**Kick-off: tube-fed component taping machine**

Our contract packers receive four-lead gull-wing components in shipping tubes, but their customers want them on reels. Today they tape by hand, and bad parts get through. We need a machine that takes the parts out of the tubes, checks them and seals them into carrier tape.

**The work**
- Parts 10.2 x 4.6 x 3.5 mm, up to 0.3 g, sensitive to static. Everything that touches them must conduct or dissipate.
- Tubes 12.5 x 6 x 464 mm, 100 parts each.
- Carrier tape to EIA-481: 16 mm wide, pitch 8 mm, pockets 5.3 x 10.9 mm with the long side across the tape. It may not be bent tighter than 30 mm radius.
- Supply reel 559 mm, take-up reel 178 mm, both with a 13 mm bore.
- Heat-seal cover tape, 13.3 mm wide, sealed at 135 to 180 °C. Peel force to EIA-481.

**Performance**
- 8,000 parts an hour, and 2,500 parts from one loading.
- Check leads, electrical function and the filled pocket. Parts that fail the first two must not reach the tape.
- 2,000 hours a year in a clean, dry hall.

**Installation**
- At most 1,450 mm wide, 750 mm deep and 1,600 mm high, and 270 kg. Staff move it across the hall without a truck.
- Work surface 750 to 950 mm above the floor.
- 220 V single phase, 10 A; compressed air at 0.6 MPa. There is no vacuum line.

**Safety**
- No moving drive and no hot part within the operator's reach while it runs.

**Business**
- 40 machines a year.
- Parts and materials at most €25,000 a machine.

Processes and suppliers are open.

---

**What 8,000 an hour means**

8,000 parts an hour is 0.45 s a part. I design for 0.4 s, or 9,000 an hour. In that time a part must be picked, centred, photographed, tested, turned and placed. One arm would do this in series and can't keep up. A turret does every step at once on different parts.

Five stations lie between pick and place. Eight heads would do, but each index would be 45 degrees, with 1.5 times the acceleration in the same time. I take twelve heads at 30 degrees, on a 216 mm circle.

**One shaft for index and dip**

A servo for the index and a second drive for the dip would depend on timing in software, and a late dip would break nozzles. One servo instead turns a camshaft at 150 rpm. A bought roller-gear indexer moves the turret in 150 degrees of it. A hardened C45 cam on the same shaft lowers the turret 8 mm between 160 and 240 degrees, and lifts it between 270 and 350. The two motions can't overlap, and the cost aim is spared a servo axis.

The peak acceleration at the heads is 2π x 0.524 rad / (0.167 s)² x 0.108 m = 12.8 m/s². A 0.3 g part needs 4 mN. The 1.8 mm nozzle cup at 80 kPa holds 0.2 N, or 40 mN sideways at a friction of 0.2.

The dip peaks at 2π x 8 mm / (0.089 s)² = 6.4 m/s², less than gravity, so the turret's weight helps to keep the roller on its cam. The drive hangs under the table. Standing on it, it would raise the tape line by about 250 mm, to some 1,230 mm above the floor.

**Emptying level tubes**

For 2,500 parts I need 25 tubes. Side by side they take 313 mm of depth; stacked, they take 150 mm of height. I stack 32. A shuttle carries the lowest tube 70 mm forward to the feed line. Its 16 mm cylinder gives 100 N at 0.5 MPa, against a full stack of under 2 kg.

Tilted tubes would empty by gravity, but the push fades with the queue: at 45 degrees and a friction of 0.3, the last part slides with 1.5 mN. Level tubes and a 1 mm air jet give about 0.15 N. A full tube needs 100 x 0.3 g x 9.81 x 0.3 = 0.09 N.

The floor steps down 0.2 mm at each hand-over, from tube to seat, track and nest, so no part meets an upward edge. The first step is milled into the seat; shims set the other two. The vibrating track is 192 mm long and holds 41 parts, 16 s of work, while the tube is changed.

**Getting the part into the pocket**

The turret brings the part with its short side along the radius; the pocket wants it along the tape. A stepper-driven nest therefore turns each part a quarter. The nests for centring, testing and turning are 30-degree funnels, 0.3 mm larger than the part at its feet.

The pocket allows ±0.35 mm. Nest 0.15, tape on its pins 0.06, head 0.04 and runout 0.03 add up to 0.28 mm, an estimate still to be tested.

A failed part drops into a cup before the tape. The tape has its own motor, so it can wait when a head comes empty. Two 40-pin wheels, joined by a belt, move it 8 mm in 18 degrees. A coupling slips at 0.4 N m, which is 16 N at the pins.

**Sealing in 0.4 seconds**

Two hot blades press beside the pockets. At 0.1 m/s the 9.5 mm stroke takes 0.095 s each way and leaves about 0.2 s on the tape, less the valve's delay. An 8 mm blade would press each spot once. Mine are 32 mm long, so each spot is pressed four times.

A twin 10 mm cylinder gives 78 N at 0.5 MPa. Its own regulator and the return spring bring this to 20 to 45 N, or 0.6 to 1.4 MPa on 32 mm² of blade land.

The land lies 0.3 mm outside the pocket's wall and 0.2 mm inside the cover tape's edge. Slots therefore set each blade ±0.5 mm across the tape, and the pin that lays the cover tape is adjustable too.

**Where the reels go**

A 559 mm reel beside the machine would make it over 1,800 mm wide. I put it in a recess under the table's front edge, 7.5 mm from the nearer cheek. The tape rises through the table round a shoe and a chute of 30 mm radius. The take-up reel is driven through felt linings that slip at 0.1 N m. If the supply reel's motor stalls at 4 N m, each of the three drive pins takes 4 N m / (3 x 8.5 mm) = 157 N, which bends its 1.3 mm tang at about 400 MPa. Soft 304 yields at half of that, so the pins are 42CrMo4, quenched and tempered.

**Table and frame**

The table is the common datum for feeder, turret, tape track and sealer: 15 mm steel, 52 kg before its holes. At 25 mm it would add 35 kg and bring the machine to 265 kg, too near the limit. The frame is welded from 50 x 50 x 3 mm steel tube. It rolls on four castors and works on four levelling feet.

**Making forty a year**

Moulds and casting patterns don't pay at this volume, so the cost aim points to stock material:
- Brackets and bases are milled from 6061, with inside corners that a cutter can reach.
- Shafts and hubs are turned.
- Sheet guards and doors are laser-cut and folded, with a bend radius equal to the sheet.
- The infeed track and all nests but the test socket are hardened 420 stainless, because 16 million parts a year rub on them.
- Nozzles, escapement finger and test socket are dissipative PEEK.

I buy the indexer, servo, cylinders, rails, cameras, heaters and switchgear. With no vacuum line, I also buy a 30 l/min pump. An empty nozzle is throttled to 1.2 l/min, so one missing part leaves the other heads most of their vacuum.

**Order of assembly**

1. Weld and coat the frame; fit feet, castors and table.
2. Build the drive on the bench and hang it under the table.
3. Fit column, spindle and vacuum distributor.
4. Mount stations, feeder, infeed and tape track, then the disc with its heads; align them to the nozzles and set the shims.
5. Mount sealer, reels, switchgear, control box and monitor; set the blades.
6. Wire, pipe and earth; hang the doors; test for leaks and run dry.

**Check against the brief**

*Rate:* missed. The camshaft gives 9,000 an hour, and the air-driven steps are to be tested with real tubes, but the turning nest is too slow: at 1,800 degrees a second a quarter takes 0.05 s, but the heads stay down for 30 degrees of the camshaft, 0.033 s. It needs a faster drive or a longer dwell. Reel changes count too: 8,000 parts fill 12 reels and leave 3,600 - 8,000 x 0.4 = 400 s, or 33 s a change. If a trial takes longer, a second take-up must stand by. *Loading:* missed. The magazine holds 3,200 parts, and the bins take its 25 empty tubes: up to the rim they hold 4 x 9 = 36 laid flat, where 46 mm of width and 29 mm of depth would hold only a dozen. But the 178 mm reel is full after π x (89² - 30²) / 4 mm = 5.5 m, some 690 parts, so it needs attention on the way. 2,500 parts take 20 m of tape, which winds to 325 mm across. A reel for that has no room under the cover tape's, so may the packers change 178 mm reels during a loading?

*Tubes, tape and reels:* met. The magazine has 466 x 14 mm for tubes of 464 x 12.5, the track 16.4 mm for the 16 mm tape, and both arbors are 12.8 mm for the 13 mm bores. *Tape bend:* missed. Shoe, chute and dancer roller have 30 mm; a dancer roller 24 mm across would bend the empty tape to 12 mm. But the guide roller that catches slack has 10 mm, and the track's exit edge 5 mm. The edge must be rounded to 30 mm. The roller must be 60 mm across too, and its place between track and take-up reel is still to be worked out.

*Sealing temperature:* the heating is rated for 120 to 200 °C, against 135 to 180 °C asked; what the blade lands keep on cold tape is to be measured. *Peel force:* to be tested.

*Checks:* there is a station for each, and a reject cup ahead of the tape; to be tested on bad parts. *Static:* met by material. All of the machine's own that touches the part is metal or dissipative PEEK; carrier and cover tape must be bought in dissipative grades. Plain PEEK would insulate the test socket's pins better, but could charge the part; the leakage between them is to be tested.

*Duty:* to be tested. Nozzles, blades and test pins are wear parts. The seal and escapement cylinders make 16 million double strokes a year; their makers' rated life must be set against that.

*Size:* met, 1,303 x 675 x 1,440 mm of the 1,450 x 750 x 1,600 mm allowed. *Mass:* 230 kg by estimate, to be weighed. *Moving:* to be tested. On an uneven floor two castors on a diagonal can carry nearly all of it, up to 270 / 2 = 135 kg each. They are rated for 120 kg, so stronger ones must replace them. The castors stand beside the feet, 480 mm apart from front to back, as far out as their plates reach, since at 300 mm it would tip more easily at a sill; the tipping angle is still to be worked out. *Work surface:* met, 852 mm, between 750 and 950.

*Supplies:* met, 1,500 W / 220 V = 6.8 A of the 10 A, with cylinders sized at 0.5 MPa of the 0.6 supplied.

*Safety:* missed. Belts and main drive are covered and the doors interlocked, but turret, shuttle and the driven supply reel stand open, and the hood round the hot blocks is open below. The machine needs a further guard: an interlocked clear hood over feeder, turret and taping unit that also closes the reel recess, within the size limit and the 40 kg left. It would shut in the front of the control box, so stop button, switches and screen must move outside it. The blades stay hot when it opens, so they need a fixed shield down to the track; its way round the moving leads and the cover tape is still to be worked out.

*Cost:* not costed; the parts list must be priced against the €25,000. The single servo for index and dip, the stock materials and the lack of tooling serve it.

Other weak spots: some short dowel pairs sit in two round holes and may need easing by hand, until one hole of each becomes a slot. The thermal cut-outs can't be turned with a spanner while the blades are on, so they must go in before them.

The model that follows doesn't have these changes yet. Hood, controls, blade shield, guide roller, track edge, castors and turning nest hold up its release, and so does the answer on changing reels.

design.py (build123d, millimetres) builds the pieces and their assembly, and ends with product, the parts list, where each made piece names the folder of its shop programs. Its other words: bodies: what moves as one, the first standing still; joins: how the copies of a body hold; joints: a tree, each at 0 in the pose drawn; stops: copies that meet at the end of a range; loops: pins that close a linkage; couples: gears, screws, belts and cables; followers: pushed along until they touch; springs: their two ends; order: each copy with the way it comes from, and how far; show: about six seconds of the product at work; pushed: stays until it is moved on; yearly: how many are made in a year; spec: the ratings, loads, sizes and flows of such a product; drives: what moves each axis; tools: tool points with their payload; harnesses: wires and cables with their ends, holds and runs, cut to length. Part 1 of 14:

FILE: design.py
"""Tube-fed component taping machine: tube feeder, twelve-head turret and heat-sealing tape track on a welded cabinet."""

import math
from collections import namedtuple

from build123d import *


# A pair of numbers named _X, _Y or _Z is a span (from, to) in its module's frame, unless it lists places.

# Fits and screws
RUN, SLIP, PRESS, SEAT_GRIP = 0.04, 0.02, 0.02, 0.01  # off a running or slip-fitted shaft; interference of pins and of bearing seats
TIGHT = 0.03  # interference of a turned piece in a reamed hole
PIPE_D = 9.728  # G1/8, ISO 228
PITCH = {2: 0.4, 3: 0.5, 4: 0.7, 5: 0.8, 6: 1, 8: 1.25, PIPE_D: 0.907, 12: 1.75, 16: 2}
CLEARANCE = {3: 3.4, 4: 4.5, 5: 5.5, 6: 6.6, 8: 9}
COUNTERBORE = {3: 6, 4: 8, 5: 9.5, 6: 11, 8: 14}
RELIEF = {3: (2.2, 1.1), 5: (3.7, 1.5), 8: (6, 2), 12: (9.4, 3), 20: (17.7, 2.65)}  # DIN 76 thread relief: across, wide
CAP_HEAD = {3: (5.5, 3, 2.5), 4: (7, 4, 3), 5: (8.5, 5, 4), 6: (10, 6, 5), 8: (13, 8, 6)}  # across, high, key
BUTTON_HEAD = {3: (5.7, 1.65, 2), 4: (7.6, 2.2, 2.5), 5: (9.5, 2.75, 3)}
CLINCH = {3: (4.2, 6.3, 1.5), 4: (5.4, 7.9, 2)}  # self-clinching nuts: shank, across, high
STUD_HEAD, MILLED_R, QUENCH_R = 3, 5.5, 0.5  # inside corners of milled outlines, and of what is hardened
BEARING_6001, BEARING_688 = (12, 17.1, 28, 8), (8, 10.6, 16, 5)  # bore, between the rings, outside, width

# The work
PART_L, PART_W, PART_H = 4.6, 10.2, 3.5  # four-lead gull-wing package
TUBE_L, TUBE_W, TUBE_H, TUBE_WALL, TUBES = 464, 12.5, 6, 1, 32
TAPE_W, TAPE_T, TAPE_HOLE, HOLE_PITCH, HOLE_EDGE, POCKET_PITCH, POCKET_OFFSET = 16, 0.3, 1.5, 4, 1.75, 8, 7.5  # EIA-481 tape 16
TAPE_BEND_R, POCKET_DEPTH, COVER_TAPE_W = 30, PART_H + 0.2, 13.3  # the least bend that EIA-481 allows tape 16
REEL_BORE, ARBOR_D, REEL_SLOT_W, REEL_SLOT_R, REEL_SLOTS = 13, 12.8, 1.5, 10.1, (30, 150, 270)  # EIA-481 reel with its smallest drive slots, and reel arbor
REEL_PIN_D, REEL_PIN_R, REEL_PIN_Z, REEL_TANG_T, KEEPER_THREAD, KEEPER_T = 3, 8.5, (-6, 4), 1.3, (12, 1), 5
SUPPLY_REEL_D, TAKE_UP_REEL_D, TAKE_UP_REEL_W = 559, 178, 20.4
CHANNEL_W, CHANNEL_Z = 10.6, (122, 126)  # the parts' way from tube to nest, over the table
DROP, SHIM_T, RAMP_L, LEAD_GROOVE_W, LEAD_GROOVE_DEPTH = 0.2, 0.6, 3, 3.2, 0.6  # the floor steps down at each hand-over; shims set the steps
NEST_PLAY, POCKET_PLAY, POCKET_WALL = 0.3, 0.7, 0.2  # the nests take all that the tube passes; a pocket has 0.2 a side more, for the play of tape and head

# Cabinet
CABINET_W, CABINET_D, FRAME_Z = 800, 550, (100, 837)
SECTION, SECTION_WALL, SECTION_R = 50, 3, 4
POST_X, POST_Y = (CABINET_W - SECTION) / 2, (CABINET_D - SECTION) / 2
OPENING_W, OPENING_D, OPENING_Z = CABINET_W - 2 * SECTION, CABINET_D - 2 * SECTION, (FRAME_Z[0] + SECTION, FRAME_Z[1] - SECTION)
FLOOR_Z, FLOOR_T = OPENING_Z[0], 2
TABLE_T = 15
TABLE_Z = FRAME_Z[1] + TABLE_T
TABLE_PORT, SPARE_HOLES, EYE_BOLT_D = (307, 94), [(210, 94), (375, 94), (-278, -164)], 8
TAPE_WINDOW_X, SHOE_X, SHOE_W, SHOE_FLANGE, PORT_BUSH_D, DOWEL_L, DOWEL_PROUD, DOWEL_FLOAT = (-58, -39), (-48, -14), 20, 13, 28, 16, 6, 1
FEEDER_PORT, INFEED_PORT, COLUMN_PORT, TAPER_PORT, PORT_D = (-287, 58), (-55, -42), (-5, -82), (228, -85), 25
INLET_Z, GROMMET_AT, AIR_INLET_AT = -5, (300, 240), (-325, -70)  # the air comes in between the foot plates
LINER_Y, LINER_T, LINER_PORTS = -173, 3, [(-311, 772), (299, 755)]
FOOT_PLATE_W, FOOT_PLATE_D, FOOT_PLATE_T, FOOT_STUD_D = 180, 162, 15, 16
FOOT_PLATE_Z = FRAME_Z[0] - FOOT_PLATE_T
CASTOR_X, CASTOR_Y, CASTOR_WHEEL_D, CASTOR_TRAIL, CASTOR_DROP, CASTOR_HOLES = 262, 240, 62, 23, 53, (62, 46)  # beside the feet, and clear of them as they swivel
SHEET_T = 1.5
DOOR_GAP, DOOR_DEPTH, DOOR_Z = 2.5, 20, sum(OPENING_Z) / 2
DOOR_Y = (OPENING_Z[0] + 0.5 - DOOR_Z, OPENING_Z[1] - 4 - DOOR_Z)  # the gaps take the welded frame's 2 mm, folds and paint
DOOR_PINS_X, DOOR_PINS_Z, DOOR_TILT, MAGNET_X, MAGNET_Z, MAGNET_NOSE = (-95, 95), -12, 6, -20, (-43, -27), (23, 35)
LATCH_X, LATCH_Y, LATCH_PIVOT, LATCH_CUP = 122, 747 - DOOR_Z, 33, (86, 25)
STRIP_W, STRIP_T, EARTH_TAB_AT = 20, 3, (60, 110)
TONGUE_Z = -DOOR_DEPTH - STRIP_T - 0.8
FAN_X, FAN_Y, FAN_HOLES, FAN_T = (-47, 130), 656 - DOOR_Z, 105, 25

# Payoff: z runs toward the operator from the liner's face
PAYOFF_AT, SUPPLY_REEL_Z = (-60, 470), (7, 49)
HOUSING_W, HOUSING_Z, HOUSING_HOLES, PAYOFF_BEARINGS_Z, PAYOFF_PILOT, PAYOFF_SHAFT_D, COUPLING_NOSE = 60, (-88, -LINER_T), 48, (-11, -49), 32, 8, 5
CLAMP_D, CLAMP_T, CLAMP_GAP, CLAMP_R = 92, 10, 18, 31
DANCER_AT, DANCER_L, DANCER_W, DANCER_Z, DANCER_SWING, DANCER_STOP, DANCER_STOP_D, DANCER_STUD_L = (289, 774), 107, 14, (4, 8), 30, 40, 8, 11
DANCER_ROLLER_L, DANCER_SENSOR_AT, AXLE_D, STUD_D, STUD_L, STUD_HOLE, CABLE_BUSH_D = 84, (-37, -76), 8, 5, 10, 5.1, 12
DANCER_SENSOR_L = 14

# Cylinders and rails
STROKE, KNOCK_STROKE, KNOCK_OUT, OVERTRAVEL = 10, 20, 10, 1  # blow nozzle and knocker meet the tube before their stroke ends
GUIDED_W, GUIDED_T, GUIDED_L, GUIDED_RODS, GUIDED_PLATE_Z, GUIDED_TAPS = 42, 17, 44, 18, (1, 7), 26
GUIDED_BORE, GUIDED_ROD_D, GUIDED_PISTON_Z, GUIDED_HOLES = 10, 6, (-31, -24), [(x, z) for x in (-17, 17) for z in (-18, -39)]  # the screws pass beside the bores
GUIDED_PORTS, SMALL_W, SMALL_T, SMALL_HOLES = (-10, -32), 22, 16, [(-7, -8), (7, -8)]
SMALL_THREAD_Z, ROD_NUT_T, ROD_PLATE_W, ROD_PLATE_Z, ROD_PLATE_TAPS, ROD_GUIDE_AT = (1, 8), 1.5, 19, (1, 4.5), 13, (0, -5.5)
AIR_PORT_D, AIR_PORT_L, SPEED_OUTLET = 5, 4, (17, 0, 7)  # where the hose leaves a speed controller
Rail = namedtuple("Rail", "w h block_w block_l top holes")
RAIL_9, RAIL_12 = Rail(9, 6.5, 20, 29, 10, (15, 10)), Rail(12, 8, 27, 45, 13, (20, 20))

# Turret: origin on its axis, on the table
TURRET_X, TURRET_Y, HEADS, HEAD_R, DIP, HEAD_FLOAT = 77, -82, 12, 108, 8, 5  # a head still floats when its part lands on a nest's rim
STEP = 360 / HEADS
PICK, CENTRE, INSPECT, TEST, ROTATE, REJECT, PLACE = 180, 150, 120, 90, 30, 0, 270  # centring, test, rotator and reject
COLUMN_D, COLUMN_H, COLUMN_SPIGOT, COLUMN_FLANGE_T, BUSH_D, BUSH_L = 56, 108, 45, 12, 32, 30
SPINDLE_D, SPINDLE_TAIL_D, SPINDLE_NOSE_D, SPINDLE_END, SPINDLE_SHOULDER, HUB_KEY_Z = 25, 22, 16, -272, 150, 172
DISTRIBUTOR_D, DISTRIBUTOR_Z, PORT_R, PORT_Z, DISTRIBUTOR_PINS = 62, (126, 142), 21, 135, (23, 2, 45)
HUB_D, HUB_PILOT, HUB_Z, DISC_D, DISC_Z, RING_T, DISC_SCREW_R = 74, 52, (142, 190), 238, (165, 175), 7, 31.5
NOZZLE_Z, HEAD_SHAFT_D, HEAD_SHAFT_Z, HEAD_SPRING_Z, GUIDE_D, COLLAR_Z, HEAD_PIN_AT = 133, 6, (141, 192), (145, 160), 10, (182, 189), (-2, 14)
BARB_L, PORT_THREAD_L, HOSE_TOP, DOWEL_D, HEAD_PIN_D, PASSAGE_D, PORT_GROOVE = 8, 6, 247, 4, 3, 2.5, (2.5, 2)
NOZZLE_BORE, NOZZLE_CUP, THROTTLE = 1.2, (1.8, 1), (0.4, 1.8)  # across and long
SPINDLE_BORE, NOSE_END, NOSE_THREAD, G_3_8 = 8, HUB_Z[1] - 2, 12, (16.66, 1.337)
SEAL_CORD, SEAL_GROOVE_D, SEAL_GROOVE_W, SEAL_Z = 2, 28.3, 2.65, 134

# Turret drive, in the turret's frame
DRIVE_BASE_X, DRIVE_BASE_Y, DRIVE_BASE_Z, PILLAR_X, PILLAR_Y = (-96, 118), (-68, 288), (-254, -239), (-80, 102), (-52, 272)
INDEXER_W, INDEXER_Y, INDEXER_TOP, CAMSHAFT_Y, CAMSHAFT_Z, CAMSHAFT_D = 112, (-55, 115), -119, 60, -179, 16
STAR_R, STAR_ROLLER_D, RIB_CAM_L, CAM_PLAY = (32, 42), 12, 56, 0.25
DRIVE_PLATE_Z, DRIVE_PIN_R, YOKE_Z, SPOOL_TOP, FORK_Z = (-109, -97), 40, (-80, -66), -22, -37
INDEXER_PILOT, DRIVE_PIN_D, BUSHING_D, KEY_W = 32, 8, 15, 5
BALL_PLAY, PILOT_BUSH, PILLAR_D, PILLAR_SEAT_D, PILLAR_SEAT, INDEXER_DOWELS = 0.01, (25, 7), 25, 25.1, 2, [(-40, -18), (40, 78)]  # the bush: across and long
BELT_PITCH, BELT_W, BELT_X, BELT_CENTRES, SERVO_TEETH, CAM_TEETH = 5, 15, -79, 142, 24, 60
GUARD_Y, GUARD_TOP, GUARD_FOOT, SERVO_BRACKET_W = (4, 234), -123, 13, 100
SERVO_W, SERVO_PILOT, SERVO_PCD, SERVO_SHAFT_D, SERVO_BRACKET_X = 80, 70, 90, 19, (-66, -56)
CAM_R, CAM_X, CAM_HUB_END, ROLLER_D, INDEX_ANGLE, CAM_FALL, CAM_RISE = 40, (66, 76), 90, 16, 150, (160, 240), (270, 350)
CAM_ROLLER_Z, CAM_HUB_D, CAM_HUB_R = CAMSHAFT_Z + CAM_R + ROLLER_D / 2, 36, 1.5
LIFT_SLIDE_X, LIFT_BRACKET_X, LIFT_BRACKET_Y, LIFT_RAIL_AT, FORK_GAP, FORK_W = (78, 88), (101, 113), (-10, 100), (20, -85), 60, 84
LIFT_SPRING_AT, LIFT_SPRING_Z, UNION_ARM_Y, UNION_ARM_Z = (107, -29), (-222, -122), (-40, -38), (-306, -304)

# Stations: origin under the nozzle, x outward
STATION_TOP, ROTATOR_Z, NEMA_17_PILOT, ROTATOR_SHAFT_D, CUP_BORE, CUP_FLOOR = 108, (92, 100), 22, 5, 36, 30
NEST_TAPER, NEST_FEET, NEST_DEPTH, NEST_R, NEST_SCREWS = 30, CHANNEL_Z[1] - NOZZLE_Z + DIP + PART_H, 5.5, 0.2, [(-8, -8), (8, 8)]  # a part's feet dip this far under the rim
VANE_D, VANE_Z, VANE_SEAT, ROTATOR_NEST_D, ORIGIN_SENSOR_X = 3, -16, 4, 18, 21
HOOD_X, HOOD_W, HOOD_Z, BED_T, OPTIC_Z, CAMERA_X, CAMERA_PORT_X, CAMERA_BRACKET_X = (-18, 299), 42, (50, 121), 8, 86, 170, 225, (150, 200)

# Infeed, in the turret's frame
VIBRATOR_AT, VIBRATOR_H, TRACK_X, TRACK_W, TRACK_Z = (-195, 12), 100, (-315.5, -123), 34, 112
TRACK_TOP, NEST_FUNNEL = CHANNEL_Z[1] + 2 * DROP, (6, 1)  # the covers lie level with the tube's roof
NEST_X, NEST_W, NEST_Z, STAND_X, STAND_STEP = (-122, -97), 28, 107, (-154, -126), 58
TRACK_EARTH_AT, TRACK_TONGUE, FUNNEL, VIBRATOR_LEAD = (-132, 117), (-299, 117.5), (8, 1.2), (41.5, 7.5, 83.8)  # the funnel: long, and wider a side
ESCAPE_X, ESCAPE_Z, ESCAPE_PORT_Z, FINGER_T, FINGER_FOOT, FINGER_R, TOE_W, NEST_COVER_T = -116.3, 110, -14, 6, 3, 3.5, 3, 1

# Tube feeder: origin on the table, under the working tube, midway between the legs
FEEDER_X, MAGAZINE_Y, TUBE_MID = -477, 70, 4
WING_X, WING_Y, WING_T = (-278, 399), (-76, 206), 8
DECK_X, DECK_Y, DECK_Z = (-278, 267), (-26, 206), (96, 108)
LEG_X, LEG_T, GUSSET_Y = 159, 10, 90
TUBE_END = TUBE_MID + TUBE_L / 2
MAGAZINE_X = (TUBE_END - TUBE_L - 2.5, TUBE_END - 0.5)  # a fresh tube lies short of the step of its seat
MAGAZINE_T, MAGAZINE_FRONT, MAGAZINE_BACK, MAGAZINE_TOP = 8, 15, 90, 356
STACK_Z, GATE_Z, GUIDE_T, GUIDE_SCREWS_Z, STACK_ROD_Z = 114.5, 121.5, 12, (146, 234, 326), 134
GUIDE_Y, FRONT_GUIDE_W, STACK_ROD_D, STACK_ROD_SEAT = (MAGAZINE_Y - 13, MAGAZINE_Y + 13), 28, 8, 7
FRONT_GUIDE_TOP, REAR_GUIDE_TOP, FRONT_GUIDE_SCREWS_Z = 352, 340, (155, 295)
SKID_X, SKID_TOP, REST_X = 81, STACK_Z - 0.5, (-207, 215)
STEP_Z = CHANNEL_Z[0] + 2 * DROP
WORK_Z = STEP_Z + DROP - TUBE_WALL
GROOVE_TOP = WORK_Z + TUBE_H + 0.2
SEAT_X, SEAT_L, SEAT_CYLINDER_Z, PRESS_CYLINDER_Z = (-208, 235), 34, 94, 160
STEADY_X, STEADY_CYLINDER_Z = LEG_X - LEG_T / 2 - SMALL_T / 2, 92
BLOW_AT, KNOCK_AT, TUBE_SENSOR_X, SENSOR_BAR_Y = (-249, 6, WORK_Z + TUBE_H / 2), (26, 1, WORK_Z + 28), 72, (9, MAGAZINE_FRONT)
SENSOR_PORT = (TUBE_SENSOR_X, 143)
JET_D, BLOW_NOZZLE_L, BLOW_VENT = 1, 8.5, (7, 1.5)  # the vent: wide and deep
MOUTH_X, MOUTH_Y, MOUTH_Z = (215, 252), (-11, 9), (122.5, 138)
GROOVE_FLARE, STEP_END, SEAT_TAIL_TOP, MOUTH_ROOF = 1.5, TUBE_END + 2, TRACK_TONGUE[1] - 1, TRACK_TOP + DROP + SHEET_T + 1
PUSHER_X, PUSHER_Z, UPRIGHT_T, CROSSBAR_W, CROSSBAR_Z, SHUTTLE_RAIL_X, SHUTTLE_RAIL_Y = 105, 109, 8, 30, (66, 86), 67, 40
SHUTTLE_Z, SHUTTLE_BRACKET_Y, PUSHER_NOSE, PUSHER_NOSE_H, NOTCH_RELIEF = 75, (100, 110), 34, 4, 1.5
SHUTTLE_PORT_X, SHUTTLE_PORTS, BLOW_REGULATOR_AT, BLOW_REGULATOR_W, BLOW_REGULATOR_H = 8.5, (-MAGAZINE_Y - 33, -7), (-215, 165), 30, 28
LOOM_AT, GUSSET_PORT, DECK_PORTS = (140, 70), (20, 72), [(-258, 120), (258, 30)]
BIN_X, BIN_L, BIN_W, BIN_Z = (-241, 272), 110, 64, 50  # room for the 25 tubes of a loading

# Taping unit: origin on the table, under the pockets' line, midway between the pin wheels
TAPER_X, TAPE_Z, TAPE_X = 146, 125, (-233, 221)
PLACE_X = TURRET_X - TAPER_X
TAPE_Y = TAPE_W / 2 - HOLE_EDGE - POCKET_OFFSET
WHEEL_X, WHEEL_TEETH, WHEEL_D, WHEEL_WEB_D, WHEEL_RIM_T = 126, 40, 50.6, 40, 0.9
WHEEL_Z = TAPE_Z - WHEEL_D / 2
TAPER_BASE_L, TAPER_BASE_Y, TAPER_BASE_Z = 380, (-37, 15), (4, 27)
TRACK_STAND_X, TRACK_STAND_T, TRACK_STAND_Y = 151, 12, (-39, 18)
TAPE_TRACK_X, TAPE_TRACK_Y, TAPE_TRACK_Z, TRACK_NOSE_R, POCKET_GROOVE_W = (-198, 175), (-25, 18), (113, TAPE_Z + 0.5), 5, 11.6
STAND_DOWELS, TRACK_DOWEL_D, TRACK_DOWEL_L, TRACK_DOWEL_Y, TRACK_DOWEL_PROUD = [(0, -20), (0, 20)], 3, 12, 17, 4  # from a stand's middle
TRACK_FORK_END, CHUTE_BOTTOM, CHUTE_SCREWS = -160, 88, [(2, 94), (2, 101)]
FRONT_PLATE_Y, REAR_PLATE_Y, PLATE_BOTTOM, PLATE_SCREWS_Z = (-47, -39), (18, 28), 58, (65, 100)
FEED_BELT_Y, FEED_PULLEY_D, FEED_MOTOR_Y, FEED_MOTOR_L, NEMA_23, NEMA_23_PILOT, NEMA_17 = -33, 18.6, 75, 100, 47.14, 38.1, 31
LEVER_PIVOT, LEVER_Y, LEVER_LIFT, LEVER_STOP, LEVER_TIP, LEVER_ANCHOR = (116, 119), (-51.1, -47.1), 12, 18, (160, 122), (120, 76)
PRESS_ROLLER_D, LEVER_PIVOT_D, LEVER_STOP_D, NOZZLE_ROOM, WHEEL_BORE = 8, 8, 3, 13, 10
LEVER_HUB_D, LEVER_HUB_SEAT, LEVER_HUB_L, LEVER_EYE_R = 12, 10, 18, 6.5
PRESS_AXLE_D, PRESS_JOURNAL_D, PRESS_JOURNAL_Z, E_CLIP = 7, 4, (37.8, 47.5), (3.2, 7, 0.6)  # DIN 6799: groove, across, thick
PRESS_ROLLER_AT = (WHEEL_X + 2, TAPE_Z + TAPE_T + PRESS_ROLLER_D / 2)
LAMP_X, LAMP_Z, BELT_GUARD_Z = PLACE_X + 9 * POCKET_PITCH, 140, (73, 127)
TROUGH_L, TROUGH_LIP, TAPE_SENSOR_AT = 198, 118, (PLACE_X - 4.5 * HOLE_PITCH, -POCKET_OFFSET)
WHEEL_GUARD_R, WHEEL_GUARD_SCREWS_X, STAND_WINDOW_TOP = 29.5, -38, 90
FEED_BELT_T, JOCKEY_D, JOCKEY_TRAVEL = 0.8, 13, 10
JOCKEY_Z = WHEEL_Z - (FEED_PULLEY_D + JOCKEY_D) / 2 - FEED_BELT_T
PULLEY_FLANGE_D, COUPLING_Y, COUPLING_SCREWS, COUPLING_GUARD_D, FEED_RELEASE = 22, 53, 17, 42, 0.4  # the coupling lets go at this torque in N m

# Sealer and reels, in the taping unit's frame
SEALER_BASE_X, SEALER_BASE_Y, SEALER_BASE_T = (34, 159), (28, 78), 24
MAST_X, MAST_Y, MAST_TOP, RIB_X = (34, 94), (28, 40), 350, (82, 94)
MAST_DOWELS, RIB_DOWELS, BLOCK_SCREWS_X, BLOCK_SHIFT = [(41, 34), (76, 34)], [(88, 46), (88, 63)], (-11, 11), 1
SEAL_X, SEAL_CYLINDER_Z, SEAL_RAIL_Z, SEAL_LANE = 61, 254, 220, 6.2
CARRIER_W, CARRIER_Z, BLOCK_L, BLOCK_Y, BLOCK_Z, HEATER_D, HEATER_L, HEATER_Z, PROBE_Z = 38, (173, 179), 34, (7.2, 18), (140, 164), 6, 40, 151.5, 144
TAPE_GUIDES, TENSION_PIVOT, TENSION_TIP, LAY_PIN_AT = [(31, 280), (88, 304), (75, 326)], (50, 326), (25, 346), (37.5, 128.7)
TENSION_Z, TENSION_W, TENSION_SWING, TENSION_PIVOT_D = (12, 18), 9, 30, 6
TENSION_HOOK_R, TENSION_STOP_R, TENSION_SENSOR_R, TENSION_ANCHOR = 14, 21, 26, (62, 346)
SEAL_SPRING_AT, SEAL_SPRING_Z, SEAL_POST_L, CARRIER_DOWEL_D, CARRIER_DOWELS, BLADE_SCREWS_X = (21.5, 13.5), (187, 243), 18, 3, [(0, -6), (0, 7)], (-7, 7)
CUT_OUT_AT, STAY_Z, CLIP_AT, CLIP_BORE, CLIP_EAR = (5, 159.2), 167, (62, 16), 7.4, 9
CAMERA_RING_Z, POCKET_CAMERA_D, POCKET_LAMP_D, TAPE_PIN_D, LAY_GAP, TENSION_PIN_L = (252, 262), 26, 15, 4, COVER_TAPE_W + 0.1, 24
BLADE_T, BLADE_LAND, BLADE_BEVEL, SEAL_TRAVEL = 2, 0.5, 20, STROKE - 0.5  # the blades land on the tape before the piston reaches its end
COVER_REEL_AT, COVER_DISC_D, COVER_GAP, REEL_ARM_ROOT, REEL_ARM_Y = (210, 306), 212, 14, (60, 206), (40, 50)
COVER_AXLE_D, COVER_BUSH_D, KNOB_THREAD, KNOB_PITCH, KNOB_DEPTH, BRAKE_THREAD = 10, 12, 20, 1.5, 15, 8
COVER_HUB_BACK, COVER_NECK_D, COVER_SPIGOT_D, COVER_BUSH_L, FELT_T = -10, 26, 16, 10, 2
TAKE_UP_SHAFT_D, TAKE_UP_SHAFT_L, DETENT_ROOT, DETENT_R, KEY_PIN_D, KEYWAY_FLOOR = 7, 12, 7, 2, 3, 2.5
CLUTCH_D, CLUTCH_NECK, CLUTCH_COLLAR_Z, CLUTCH_PLATE_Z, CLUTCH_SPRING_Z, CLUTCH_SCREWS, LINING_T = 36, 24, (-17, -7), (-3, -0.5), (-12.5, -8.5), 45, 1
TAKE_UP_AT, TAKE_UP_BASE_X, TAKE_UP_BASE_Y, TAKE_UP_BASE_T, TAKE_UP_POST_Y = (313, 110), (160, 335), (29, 98), 18, (55, 65)
REEL_PARKED, ARBOR_END, GUIDE_ROLLER_AT, GUIDE_ARM_Y = 22.5, 94, (189, 97), (49, 55)  # the take-up reel stands pushed back from the tape line, for threading
TAKE_UP_FACE = TAPE_Y + REEL_PARKED + TAKE_UP_REEL_W / 2

# Control box: origin on the table, under its middle
BOX_AT, BOX_W, BOX_D, BOX_H = (269.5, 205.5), 255, 139, 380
SCREEN_AT, SCREEN_CUT, SCREEN_GLASS, CONTROLLER_AT, STOP_AT, BUTTON_X, BUTTON_Z = (27, 294), (160, 114), (118, 108), (-96, 326), (-96, 263), (-19, 27, 73), 203
GAUGE_Z, REGULATOR_Z, ISOLATOR_Z, SWITCH_SHAFT = 319, 264, 173, 5

# Monitor and signal lamp
MONITOR_AT, MONITOR_POST_D, MONITOR_CLAMP_W, MONITOR_CLAMP_D, MONITOR_CLAMP_Z, SHELF_Z, SHELF_T = (-30, 245), 35, 88, 52, (220, 240), 314, 3
MONITOR_POST_WALL, SOCKET_SCREW_AT, SOCKET_JAW = 3, (22, 47), 7
MONITOR_W, MONITOR_H, MONITOR_LEAN, MONITOR_HINGE, MONITOR_SOCKETS, MONITOR_PORT_Y = 310, 259, 12, (-5, 72), (-14, 48), 239
MONITOR_Y, MONITOR_BOTTOM, DISPLAY_W, DISPLAY_Z = (-54.5, -36.5), -66, 282, (-34, 180)
LAMP_AT, LAMP_D, LAMP_POLE, LAMP_TIER = (-211.5, 197), 52, 226, 90

# Mounting plate: x to the right as seen from behind, y up from the floor pan, z toward the rear door
PANEL_Y, PANEL_W, PANEL_H, PANEL_T = 102, 640, 425, 2
DUCT_Y, DUCT_L, DUCT_W, DUCT_H, DUCT_SLOTS, TERMINAL_Z = 225, 600, 30, 45, 20, 25
DIN_Y, END_STOP_W, CONTROL_Z = (125, 325), 6, 38  # 24 V terminals lie in a row of their own, over those for 220 V
DIN_RAILS = {"Power rail": (300, [(-146, 0)]), "DIN rail": (214, [(-1, 1), (211, 0)])}  # length; x and row of each
RAIL_COPIES = ("Power rail-1", "DIN rail-1", "DIN rail-2")
BOARD_X, BOARD_W, BOARD_H, BOARD_T, BOARD_R, BOARD_SPACER_L, BOARD_SCREWS_X, BOARD_SCREWS_Y = 203, 220, 100, 2, 2, 10, (-102, -34, 34, 102), (-43, 26)
MANIFOLD_L, MANIFOLD_Y, MANIFOLD_T, GALLERY_D, GALLERY_Y, PUMP_PORT_X = 210, (-36, 28), 20, 7, {"vacuum": -18, "air": 0, "exhaust": 18}, -55
VALVE_H, VALVE_TOP, VALVE_PORT_Y, SOLENOID_Y = 20, 28, (0, 18), (-56, -26)
VALVE_PITCH, VALVES = 12, ["shuttle", "tail seat", "mouth seat", "tube press", "left steady", "right steady", "blow nozzle", "knocker", "blow air", "escapement", "pick", "reject", "place", "seal"]
PUMP_AT, COMPUTER_AT, VALVES_AT, FILTER_AT = (-200, -20), (200, -40), (-190, 620), (-250, 420)
SANDWICH_H, SANDWICH_PORT_Y, DUMP_VALVE_AT, DUMP_VALVE_W, DUMP_PORT_Z, AIR_LUG_T = 15, 52, (-20, 390), 56, 14, 5


# Frames of the modules

ADD, CUT = Mode.ADD, Mode.SUBTRACT
UP, DOWN, LEFT, RIGHT, FRONT, BACK = (0, 0, 1), (0, 0, -1), (-1, 0, 0), (1, 0, 0), (0, -1, 0), (0, 1, 0)
SIDES = (-1, 1)
FACE_FRONT, FACE_BACK, FACE_DOWN, HALF_TURN = Rot(90, 0, 0), Rot(-90, 0, 0), Rot(180, 0, 0), Rot(0, 0, 180)
FACE_RIGHT = Location(Plane.YZ)

WORLD = Location()
TABLE = Pos(0, 0, TABLE_Z)
CORNERS = [Pos(sx * POST_X, sy * POST_Y) for sy in SIDES for sx in SIDES]
SIDE_DOORS = [turn * Pos(CABINET_W / 2, 0, DOOR_Z) * FACE_RIGHT for turn in (WORLD, HALF_TURN)]
DOORS = [*SIDE_DOORS, Pos(0, CABINET_D / 2, DOOR_Z) * HALF_TURN * FACE_FRONT]
RECESS = Pos(0, LINER_Y, 0) * FACE_FRONT
PAYOFF, DANCER = RECESS * Pos(*PAYOFF_AT), RECESS * Pos(*DANCER_AT)
TURRET = TABLE * Pos(TURRET_X, TURRET_Y)
STATION = {round(k * STEP): TURRET * Rot(0, 0, k * STEP) * Pos(HEAD_R, 0) for k in range(HEADS)}
INFEED = TURRET * Pos(0, 0, DROP)
CAMSHAFT = TURRET * Pos(0, CAMSHAFT_Y, CAMSHAFT_Z) * FACE_RIGHT
SERVO = CAMSHAFT * Pos(BELT_CENTRES, 0, SERVO_BRACKET_X[1]) * FACE_DOWN
FEEDER = TABLE * Pos(FEEDER_X, TURRET_Y)
TAPER = TABLE * Pos(TAPER_X, TURRET_Y - HEAD_R)
SEALER = TAPER * Pos(SEAL_X, 0)
BOX = TABLE * Pos(*BOX_AT)
BOX_FRONT, BOX_SIDE = BOX * Pos(0, -BOX_D / 2) * FACE_FRONT, BOX * Pos(BOX_W / 2, 0) * FACE_RIGHT
MONITOR = TABLE * Pos(*MONITOR_AT)
PANEL = Pos(0, PANEL_Y, FLOOR_Z) * HALF_TURN * FACE_FRONT

# Materials and their finishes

GREY, LIGHT, DARK = "#b2b2b5 paint", "#c4c4c6 plastic", "#3a3a3c plastic"
FRAME_STEEL, SHEET_STEEL, PLATED_STEEL = ("mild steel S235", GREY), ("steel DC01", GREY), ("mild steel S235", "chrome")
ALUMINIUM, SHEET_ALUMINIUM = ("aluminium 6061-T6", "aluminium"), ("aluminium 5052-H32", "aluminium")
STAINLESS, HARD_STAINLESS = ("stainless steel 304", "stainless steel"), ("stainless steel 420", "stainless steel")
TOUGH_STEEL = ("alloy steel 42CrMo4", "nickel")
SHAFT_STEEL, SPRING_STEEL, GALVANISED = ("steel C45", "steel"), ("spring steel", "steel"), ("galvanised steel DX51D", "zinc steel")
BRONZE = ("phosphor bronze", "bronze")
BRASS, ACETAL, PEEK, FELT = ("brass C360", "nickel"), ("acetal (POM)", LIGHT), ("PEEK ESD", "black plastic"), ("felt", "grey felt")


# Features. Each works in the open BuildPart. A sketch across X has (y, z), across Y (x, z), across Z (x, y).

def about(width, middle=0):
    return (middle - width / 2, middle + width / 2)


def mid(span):
    return (span[0] + span[1]) / 2


def extent(span):
    return abs(span[1] - span[0])


def grid(us, vs):
    return [(u, v) for u in us for v in vs]


def square(u, v=None):
    return grid(about(u), about(v or u))


def polar(radius, angle):
    return (radius * math.cos(math.radians(angle)), radius * math.sin(math.radians(angle)))


def ring(radius, count, start=0):
    return [polar(radius, start + k * 360 / count) for k in range(count)]


def spot(frame, x=0, y=0, z=0):
    return [round(c, 3) for c in (frame * Pos(x, y, z)).position]


def along(frame, way=UP):
    return [round(c, 6) for c in (frame * Pos(*way)).position - frame.position]


def on_face(point, y):
    """A frame at (x, z) on an upright face at y, whose z looks at the operator."""
    return Pos(point[0], y, point[1]) * FACE_FRONT


def across(axis, span):
    """The sketch plane at the start of a span."""
    return {"X": Plane.YZ.offset(min(span)), "Y": Plane.XZ.offset(-max(span)), "Z": Plane.XY.offset(min(span))}[axis]


def outline(corners):
    """A polygon; a corner with a third number is rounded to that radius."""
    with BuildSketch() as sketch:
        Polygon(*[c[:2] for c in corners], align=None)
        for radius in sorted({c[2] for c in corners if len(c) > 2}):
            spots = [Vector(c[:2]) for c in corners if c[2:] == (radius,)]
            fillet([v for v in sketch.vertices() if any((Vector(v) - s).length < 1e-5 for s in spots)], radius)
    return sketch.sketch


def profile(axis, span, corners, mode=ADD):
    plane = across(axis, span)
    extrude(plane * outline(corners), extent(span), dir=plane.z_dir, mode=mode)


def block(x, y, z, mode=ADD):
    with Locations((mid(x), mid(y), mid(z))):
        Box(extent(x), extent(y), extent(z), mode=mode)


def pad(axis, span, u, v, radius, mode=ADD):
    """A rectangle with round corners; with CUT, a milled pocket."""
    with BuildSketch(across(axis, span)) as sketch:
        with Locations((mid(u), mid(v))):
            RectangleRounded(extent(u), extent(v), radius)
    extrude(sketch.sketch, extent(span), mode=mode)


def bevelled(axis, span, u, v, corner, mode=ADD):
    with BuildSketch(across(axis, span)) as sketch:
        with Locations((mid(u), mid(v))):
            Rectangle(extent(u), extent(v))
        chamfer(sketch.vertices(), corner)
    extrude(sketch.sketch, extent(span), mode=mode)


def boss(axis, span, d, centres=((0, 0),), mode=ADD):
    with BuildSketch(across(axis, span)) as sketch:
        with Locations(*centres):
            Circle(d / 2)
    extrude(sketch.sketch, extent(span), mode=mode)


def bore(axis, span, d, centres=((0, 0),)):
    boss(axis, span, d, centres, CUT)


def slot(axis, span, width, start, end, mode=CUT):
    centre = (Vector(start) + Vector(end)) / 2
    with BuildSketch(across(axis, span)) as sketch:
        with Locations(centre):
            SlotCenterToCenter(math.dist(start, end), width, rotation=math.degrees(math.atan2(end[1] - start[1], end[0] - start[0])))
    extrude(sketch.sketch, extent(span), mode=mode)


def arc_slot(span, width, radius, start, sweep_angle):
    with BuildSketch(across("Z", span)) as sketch:
        with BuildLine(mode=Mode.PRIVATE):
            arc = CenterArc((0, 0), radius, start, sweep_angle)
        SlotArc(arc, width)
    extrude(sketch.sketch, extent(span), dir=UP, mode=CUT)


def hexagon(span, flats, mode=ADD):
    with BuildSketch(across("Z", span)) as sketch:
        RegularPolygon(flats / 2, 6, major_radius=False)
    extrude(sketch.sketch, extent(span), mode=mode)


def turned(corners, mode=ADD):
    """A closed section of (diameter, z) corners, revolved about Z."""
    revolve(Plane.XZ * outline([(c[0] / 2, *c[1:]) for c in corners]), Axis.Z, mode=mode)


def stepped(start, *steps, hole=0, lead=0.3):
    """A turned piece along Z from start through (diameter, to z) steps, with a lead-in at both ends."""
    corners, z = [], start
    for d, end in steps:
        corners += [(d, z), (d, end)]
        z = end
    first, last = steps[0][0], steps[-1][0]
    turned([(hole, start), (first - 2 * lead, start), (first, start + lead), *corners[1:-1], (last, z - lead), (last - 2 * lead, z), (hole, z)])


def folded(axis, span, t, path):
    """Sheet of thickness t along a centre line, bent with an inside radius of t."""
    points = [Vector(p) for p in path]
    ways = [(b - a).normalized() for a, b in zip(points, points[1:])]
    normals = [Vector(-w.Y, w.X) * (t / 2) for w in ways]
    faces = []
    for side in SIDES:
        corners = [tuple(points[0] + normals[0] * side)[:2]]
        for k, point in enumerate(points[1:-1]):
            corner = point + (normals[k] + normals[k + 1]) * (side / (1 + ways[k].dot(ways[k + 1])))
            corners.append((corner.X, corner.Y, t if ways[k].cross(ways[k + 1]).Z * side > 0 else 2 * t))
        faces.append([*corners, tuple(points[-1] + normals[-1] * side)[:2]])
    profile(axis, span, faces[0] + faces[1][::-1])


# The parts list. Under each piece's function stand its material, its places and the screws that hold it.

PIECES, PLACES, SCREWS, CLINCHED = {}, {}, [], {}
USES = {}
Screw = namedtuple("Screw", "copy seat d length grip sink through into onto")


def made(name, stuff, *places, **more):
    PIECES[name] = {"folder": name.lower().replace(" ", "_").replace("-", "_"), "material": stuff[0], "finish": stuff[1], **more}
    PLACES[name] = list(places)


def bought(name, sold_as, finish, grams, *places, **more):
    PIECES[name] = {"bought": sold_as, "finish": finish, "grams": grams, **more}
    PLACES[name] = list(places)


def standard(name, sold_as, *places):
    PIECES[name] = {"bought": sold_as}
    PLACES.setdefault(name, []).extend(places)


def shared(use, name, *places):
    """Copies of a piece that serves in several places; they can be called by this use."""
    known = len(PLACES.setdefault(name, []))
    PLACES[name] += places
    USES.setdefault(use, []).extend(f"{name}-{known + k + 1}" for k in range(len(places)))


def thread(male, d, span, pitch=None):
    return {"male": male, "d": d, "pitch": pitch or PITCH[d], "from": [0, 0, span[0]], "to": [0, 0, span[1]]}


def nearest(name, seat):
    distances = [(place.position - seat.position).length for place in PLACES[name]]
    return f"{name}-{distances.index(min(distances)) + 1}"


def place_of(copy):
    name, _, number = copy.rpartition("-")
    return PLACES[name][int(number) - 1]


def threaded(male, female, d, span, pitch=None):
    """Two made pieces that screw together, along a span of the male copy's Z."""
    outer, listed = thread(True, d, span, pitch), PIECES[male.rpartition("-")[0]].setdefault("threads", [])
    if outer not in listed:
        listed.append(outer)
    frame = place_of(nearest(female, place_of(male))).inverse() * place_of(male)
    PIECES[female].setdefault("threads", []).append({**outer, "male": False, "from": spot(frame, z=span[0]), "to": spot(frame, z=span[1])})


def screwed(through, into, size, frames, way, face, grip, points, sink=0, kind="Cap screw", onto=()):
    """Screws at points on a face that looks along way. They pass grip of the pieces named in through, with heads let in by sink."""
    d, length = map(int, size[1:].split("x"))
    name, norm = f"{kind} {size}", {"Cap screw": "ISO4762", "Button screw": "ISO7380", "Set screw": "ISO4026"}[kind]
    for frame in frames if isinstance(frames, list) else [frames]:
        for mouth in mouths(way, face, points):
            seat = frame * mouth * Pos(0, 0, -sink)
            standard(name, f"{norm} {size}", seat)
            passed = [nearest(piece, seat) for piece in through.split(", ") if piece]
            SCREWS.append(Screw(f"{name}-{len(PLACES[name])}", seat, d, length, grip - sink, sink, passed, nearest(into, seat), onto))


def button_screwed(*sizes):
    screwed(*sizes, kind="Button screw")


def clinch(name, sold_as, sheet, d, *places):
    """Nuts or standoffs that are pressed into a sheet."""
    for place in places:
        standard(name, sold_as, place)
        CLINCHED[f"{name}-{len(PLACES[name])}"] = (nearest(sheet, place), d)


def clinch_screwed(through, sheet, t, size, frames, way, face, grip, points, kind="Cap screw"):
    """Screws into self-clinching nuts behind a sheet of thickness t."""
    d = int(size[1])
    seats = [frame * mouth for frame in frames for mouth in mouths(way, face, points)]
    clinch(f"Clinch nut M{d}", f"CLINCH M{d}", sheet, d, *[seat * Pos(0, 0, -grip - t) * FACE_DOWN for seat in seats])
    screwed(through, f"Clinch nut M{d}", size, frames, way, face, grip, points, kind=kind)


def set_screwed(into, size, frames, way, face, wall, points, *onto):
    """Set screws through a wall, whose tips bear on what lies behind it; onto names that copy if it comes later. In what turns, they go in with thread locker."""
    sink = wall - int(size.split("x")[1])
    screwed("", into, size, frames, way, face, 0, points, sink, "Set screw", onto)


def holes_in(name):
    """A piece's screw holes in its own frame: {(tapped, d, length, grip, sink): [seats]}."""
    holes, seen = {}, set()
    for screw in SCREWS:
        for copy in (*screw.through, screw.into):
            if copy.rpartition("-")[0] == name:
                seat, tapped = place_of(copy).inverse() * screw.seat, copy == screw.into
                spot = tuple(round(c, 1) for c in (seat * Pos(0, 0, -screw.grip if tapped else (screw.sink - screw.grip) / 2)).position)
                if spot not in seen:
                    seen.add(spot)
                    holes.setdefault((tapped, screw.d, screw.length, screw.grip, screw.sink), []).append(seat)
    return holes


def drill(seats, d, span):
    with Locations(*[seat * Pos(0, 0, mid(span)) for seat in seats]):
        Cylinder(d / 2, extent(span), mode=CUT)


def mouths(way, face, points):
    """Frames at points of a face that looks along way."""
    return [Location(Plane((face, u, v) if way[0] else (u, face, v) if way[1] else (u, v, face), z_dir=way)) for u, v in points]


def clinch_holes(name, t):
    for copy, (sheet, d) in CLINCHED.items():
        if sheet == f"{name}-1":
            drill([place_of(sheet).inverse() * place_of(copy)], CLINCH[d][0], (-t, t))


def tap_hole(seats, d, depth):
    """Blind; the core hole runs on under the thread."""
    drill(seats, d, (-depth, 0))
    drill(seats, d - PITCH[d], (-depth - 2 * PITCH[d], 0))


def reamed_hole(seats, d, depth):
    """Blind; the drill goes 1 deeper than the reamer."""
    drill(seats, d, (-depth, 0))
    drill(seats, round(d - 0.2, 1), (-depth - 1, 0))


def stud_end(d, shoulder):
    """The steps of a thread that comes up to a shoulder, with its relief."""
    neck, width = RELIEF[d]
    return (d, shoulder - width), (neck, shoulder)


def stud_from(d, shoulder, end):
    neck, width = RELIEF[d]
    return (neck, shoulder + width), (d, end)


def screw_holes(piece, name):
    """Clearance holes, counterbores and tapped holes. A tapped hole that would leave a thin floor goes through."""
    for (tapped, d, length, grip, sink), seats in holes_in(name).items():
        tap_end, drill_end = length + 1.5 * PITCH[d], length + 3.5 * PITCH[d]
        point_end = drill_end + 0.3 * d + 0.8
        if not tapped:
            drill(seats, CLEARANCE[d], (-grip, 0))
            if sink:
                drill(seats, COUNTERBORE[d], (0, sink))
        elif "bought" in PIECES[name]:
            drill(seats, d, (-length - 1, -grip))
        elif grip == -sink:
            drill(seats, d, (-length - d / 2, -grip))
        else:
            blind = [piece.part.is_inside((seat * Pos(0, 0, -point_end)).position) for seat in seats]
            if any(blind):
                drill([s for s, b in zip(seats, blind) if b], d, (-tap_end, -grip))
                drill([s for s, b in zip(seats, blind) if b], d - PITCH[d], (-drill_end, -grip))
            if not all(blind):
                drill([s for s, b in zip(seats, blind) if not b], d, (-point_end, -grip))


# Standard parts

def make_cap_screw(d, length):
    head, high, key = CAP_HEAD[d]
    with BuildPart() as screw:
        stepped(-length, (d, 0), (head, high), lead=d / 10)
        hexagon((0.45 * high, high), key, CUT)
    return screw.part


def make_button_screw(d, length):
    head, high, key = BUTTON_HEAD[d]
    with BuildPart() as screw:
        turned([(0, -length), (0.8 * d, -length), (d, d / 10 - length), (d, 0), (head, 0), (head, high, 0.8 * high), (0, high)])
        hexagon((0.3 * high, high), key, CUT)
    return screw.part


def make_set_screw(d, length):
    with BuildPart() as screw:
        stepped(-length, (d, 0), lead=d / 10)
        hexagon((-d / 2, 0), d / 2, CUT)
    return screw.part


def make_nut(d, flats, high):
    with BuildPart() as nut:
        hexagon((0, high), flats)
        turned([(d, 0), (flats, 0), (1.2 * flats, high / 8), (1.2 * flats, high * 7 / 8), (flats, high), (d, high)], Mode.INTERSECT)
    return nut.part


def make_lock_nut(d, flats, high, top):
    with BuildPart() as nut:
        add(make_nut(d, flats, high))
        turned([(d, high), (0.94 * flats, high), (0.8 * flats, top), (d, top)])
    return nut.part


def make_clinch_nut(d):
    shank, outside, high = CLINCH[d]
    with BuildPart() as nut:
        turned([(d, -0.9), (shank, -0.9), (shank, 0), (outside, 0), (outside, high), (d, high)])
    return nut.part


def make_e_clip():
    _, outside, thick = E_CLIP
    with BuildPart() as clip:
        add(make_sleeve(*E_CLIP))
        block((0, outside), about(2.8), (0, thick), CUT)
    return clip.part


def make_pin(d, length):
    with BuildPart() as pin:
        stepped(0, (d, length), lead=d / 10)
    return pin.part


def make_sleeve(inside, outside, length):
    """A bush, spacer, washer or bearing ring, or the room of a coil spring."""
    with BuildPart() as sleeve:
        boss("Z", (0, length), outside)
        bore("Z", (0, length), inside)
    return sleeve.part


def make_inner_ring(sizes):
    return make_sleeve(sizes[0], sizes[1], sizes[3])


def make_outer_ring(sizes):
    return make_sleeve(sizes[1] + RUN, sizes[2], sizes[3])


def make_key(width, length):
    """DIN 6885 A, lying along Z on the +X side of its shaft."""
    with BuildPart() as key:
        slot("X", (0, width), width, (0, (width - length) / 2), (0, (length - width) / 2), ADD)
    return key.part


def make_barb(thread_l=3):
    with BuildPart() as barb:
        turned([(1.2, -thread_l), (3, -thread_l), (3, 2.5), (2, 2.5), (2, 5), (2.6, 5), (1.8, BARB_L), (1.2, BARB_L)])
        hexagon((0, 2.5), 5)
        bore("Z", (0, 2.5), 1.2)
    return barb.part


def make_rail(name, size, length):
    """Miniature profile rail along Y, standing on z = 0."""
    with BuildPart() as rail:
        block(about(size.w), about(length), (0, size.h))
        for side in SIDES:
            block(about(2, side * size.w / 2), about(length), about(1.6, size.h - 2.2), CUT)
        screw_holes(rail, name)
    return rail.part


def make_carriage(name, size):
    with BuildPart() as carriage:
        bevelled("Y", about(size.block_l), about(size.block_w), (2, size.top), 0.5)
        block(about(size.w + RUN), about(size.block_l), (0, size.h + 0.3), CUT)
        for side in SIDES:
            block(about(1.8, side * size.w / 2), about(size.block_l), about(1.6 - RUN, size.h - 2.2))
        screw_holes(carriage, name)
    return carriage.part

def make_guided_cylinder():
    """Two bores of 10 side by side; their rods leave along +Z."""
    axes, (back, front) = grid(about(GUIDED_RODS), [0]), GUIDED_PISTON_Z
    with BuildPart() as body:
        bevelled("Z", (-GUIDED_L, 0), about(GUIDED_W), about(GUIDED_T), 0.5)
        for x, y in square(14, GUIDED_T):
            block(about(3, x), about(5, y), (-GUIDED_L, 0), CUT)  # reed switch grooves
        bore("Z", (back, 0), GUIDED_ROD_D, axes)
        bore("Z", (back, front + STROKE), GUIDED_BORE, axes)
        for side in SIDES:
            bore("X", about(2 * AIR_PORT_L, side * GUIDED_W / 2), AIR_PORT_D, grid([0], GUIDED_PORTS))  # the two ports that aren't used are plugged
        screw_holes(body, "Guided cylinder")
    return body.part


def make_guided_rod():
    with BuildPart() as rod:
        bevelled("Z", GUIDED_PLATE_Z, about(GUIDED_W - 4), about(GUIDED_T - 2), 1.5)
        boss("Z", (GUIDED_PISTON_Z[1], GUIDED_PLATE_Z[0]), GUIDED_ROD_D - RUN, grid(about(GUIDED_RODS), [0]))
        boss("Z", GUIDED_PISTON_Z, GUIDED_BORE - RUN, grid(about(GUIDED_RODS), [0]))
        screw_holes(rod, "Guided rod")
    return rod.part


def port_threads(ports):
    """M5 air ports at (x, z), in faces across X."""
    return [{**thread(False, AIR_PORT_D, (0, 0)), "from": [x, 0, z], "to": [x - math.copysign(AIR_PORT_L, x), 0, z]} for x, z in ports]


def make_speed_controller():
    """An elbow that swivels on its stud; the needle, under a lock nut, throttles the air that leaves the cylinder."""
    reach, _, level = SPEED_OUTLET
    with BuildPart() as controller:
        stepped(1 - AIR_PORT_L, (AIR_PORT_D, 0), (9, 12), (3, 17), (6, 20))
        hexagon((12, 15), 7)
        boss("X", (0, reach), 8, [(0, level)])
        bore("X", (reach - 8, reach), 2.5, [(0, level)])
    return controller.part


def make_small_cylinder(name="Small cylinder", stroke=STROKE, port=None):
    """Single-acting free-mount cylinder of bore 6."""
    with BuildPart() as body:
        bevelled("Z", (-stroke - 18, 0), about(SMALL_W), about(SMALL_T), 1.5)
        bore("Z", (-stroke - 12, -6), 6)
        bore("Z", (-6, 0), 4)
        for side in SIDES:
            bore("X", about(8, side * SMALL_W / 2), 3, [(0, port or -stroke - 13)])  # the port that isn't used is plugged
        screw_holes(body, name)
    return body.part


def make_small_rod():
    with BuildPart() as rod:
        stepped(-STROKE - 12, (6 - RUN, -STROKE - 6), (4 - RUN, SMALL_THREAD_Z[0]), (3, SMALL_THREAD_Z[1]))
    return rod.part


def make_motor_shaft(d, length, flat_from=4):
    """Along +Z from the motor's face, with a flat 0.5 deep toward +Y."""
    with BuildPart() as shaft:
        stepped(-20, (d + 4, -4), (d, length))
        block(about(d), (d / 2 - 0.5, d), (flat_from, length), CUT)
    return shaft.part


def rotor_room(d):
    bore("Z", (-20 - RUN, -4 + RUN), d + 4 + RUN)
    bore("Z", (-4, 5), d + RUN)


def make_stepper(name, width, length, pilot, shaft_d):
    with BuildPart() as motor:
        pad("Z", (-5, 0), about(width), about(width), 3)
        bevelled("Z", (-length, -5), about(width - 1), about(width - 1), 5)
        bevelled("Z", (-length, 10 - length), about(width), about(width), 4)
        if width > 50:
            for x, y in square(width):
                pad("Z", (-length, -5), about(20, x), about(20, y), 4, CUT)  # room for the flange screws
        boss("Z", (0, 1.6), pilot)
        rotor_room(shaft_d)
        screw_holes(motor, name)
    return motor.part


def make_belt(first_d, second_d, centres, width, t):
    """A closed belt round two pulleys, the second at x = centres."""
    slope = math.degrees(math.acos((first_d - second_d) / 2 / centres))
    with BuildPart() as belt:
        with BuildSketch():
            for grow, mode in ((t, ADD), (0, CUT)):
                (ax, ay), (bx, by) = polar(first_d / 2 + grow, slope), polar(second_d / 2 + grow, slope)
                with BuildLine():
                    ThreePointArc((ax, ay), (-first_d / 2 - grow, 0), (ax, -ay))
                    Line((ax, -ay), (centres + bx, -by))
                    ThreePointArc((centres + bx, -by), (centres + second_d / 2 + grow, 0), (centres + bx, by))
                    Line((centres + bx, by), (ax, ay))
                make_face(mode=mode)
        extrude(amount=width / 2, both=True)
    return belt.part


def make_spring_post(length, d=3, flats=5.5, thread_l=4):
    """Stud from hexagon bar; a spring's hook lies on its neck, behind the head."""
    with BuildPart() as post:
        stepped(-thread_l, *stud_end(d, 0), (d, length), (flats - 0.5, length + 1.5), lead=d / 10)
        hexagon((0, d - 1), flats)
    return post.part


def spanner_flats(d, length):
    for side in SIDES:
        block(about(2, side * (d / 2 + 2)), about(d + 4), (length, length + STUD_HEAD), CUT)


def make_shoulder_stud(d, length, thread_d, thread_l):
    """An axle with a head, screwed in up to its shoulder at z = 0."""
    with BuildPart() as stud:
        stepped(-thread_l, *stud_end(thread_d, 0), (d - RUN, length), (d + 4, length + STUD_HEAD), lead=thread_d / 10)
        spanner_flats(d, length)
    return stud.part


# Cabinet

def frame_tube(axis, length):
    inside = SECTION - 2 * SECTION_WALL
    pad(axis, about(length), about(SECTION), about(SECTION), SECTION_R)
    pad(axis, about(length), about(inside), about(inside), SECTION_R - SECTION_WALL, CUT)


def make_post():
    with BuildPart() as post:
        frame_tube("Z", extent(OPENING_Z))
    return post.part


def make_top_rail():
    with BuildPart() as rail:
        frame_tube("Y", CABINET_D)
        screw_holes(rail, "Top rail")
    return rail.part


def make_bottom_rail():
    with BuildPart() as rail:
        frame_tube("Y", CABINET_D)
        bore("Z", about(SECTION), 18, grid([0], about(2 * POST_Y)))  # pass the feet's studs and vent the posts
        bore("Z", (-SECTION, 0), CLEARANCE[6], grid([SECTION / 2 + DOOR_PINS_Z], DOOR_PINS_X))
        screw_holes(rail, "Bottom rail")
    return rail.part


def monitor_port(span, y):
    slot("Z", span, 16, *grid(about(12, MONITOR_AT[0]), [y]))


def make_cross_rail():
    with BuildPart() as rail:
        frame_tube("X", OPENING_W)
        monitor_port(about(SECTION), MONITOR_PORT_Y - POST_Y)
        screw_holes(rail, "Cross rail")
    return rail.part


def make_front_sill():
    with BuildPart() as rail:
        frame_tube("X", OPENING_W)
    return rail.part


def make_rear_sill():
    with BuildPart() as rail:
        frame_tube("X", OPENING_W)
        pad("Y", (0, SECTION), about(27.5, GROMMET_AT[0]), about(20, INLET_Z), 2, CUT)  # IEC 60320 C14
        bore("Z", (0, SECTION), 18, [(GROMMET_AT[0], GROMMET_AT[1] - POST_Y)])
        bore("Z", (-SECTION, 0), CLEARANCE[6], grid(DOOR_PINS_X, [SECTION / 2 + DOOR_PINS_Z]))
        screw_holes(rail, "Rear sill")
    return rail.part


def make_middle_rail():
    with BuildPart() as rail:
        frame_tube("Y", OPENING_D)
    return rail.part


def make_rail_plug(name="Rail plug", length=40):
    """Closes a rail's end; the long ones take the table's screws."""
    width = SECTION - 2 * SECTION_WALL - 0.1
    with BuildPart() as plug:
        pad("Y", (0, length), about(width), about(width), 1.5)
        screw_holes(plug, name)
    return plug.part


def make_rail_cap():
    return make_rail_plug("Rail cap", SECTION_WALL)


LOW_RAIL, HIGH_RAIL = FRAME_Z[0] + SECTION / 2, FRAME_Z[1] - SECTION / 2
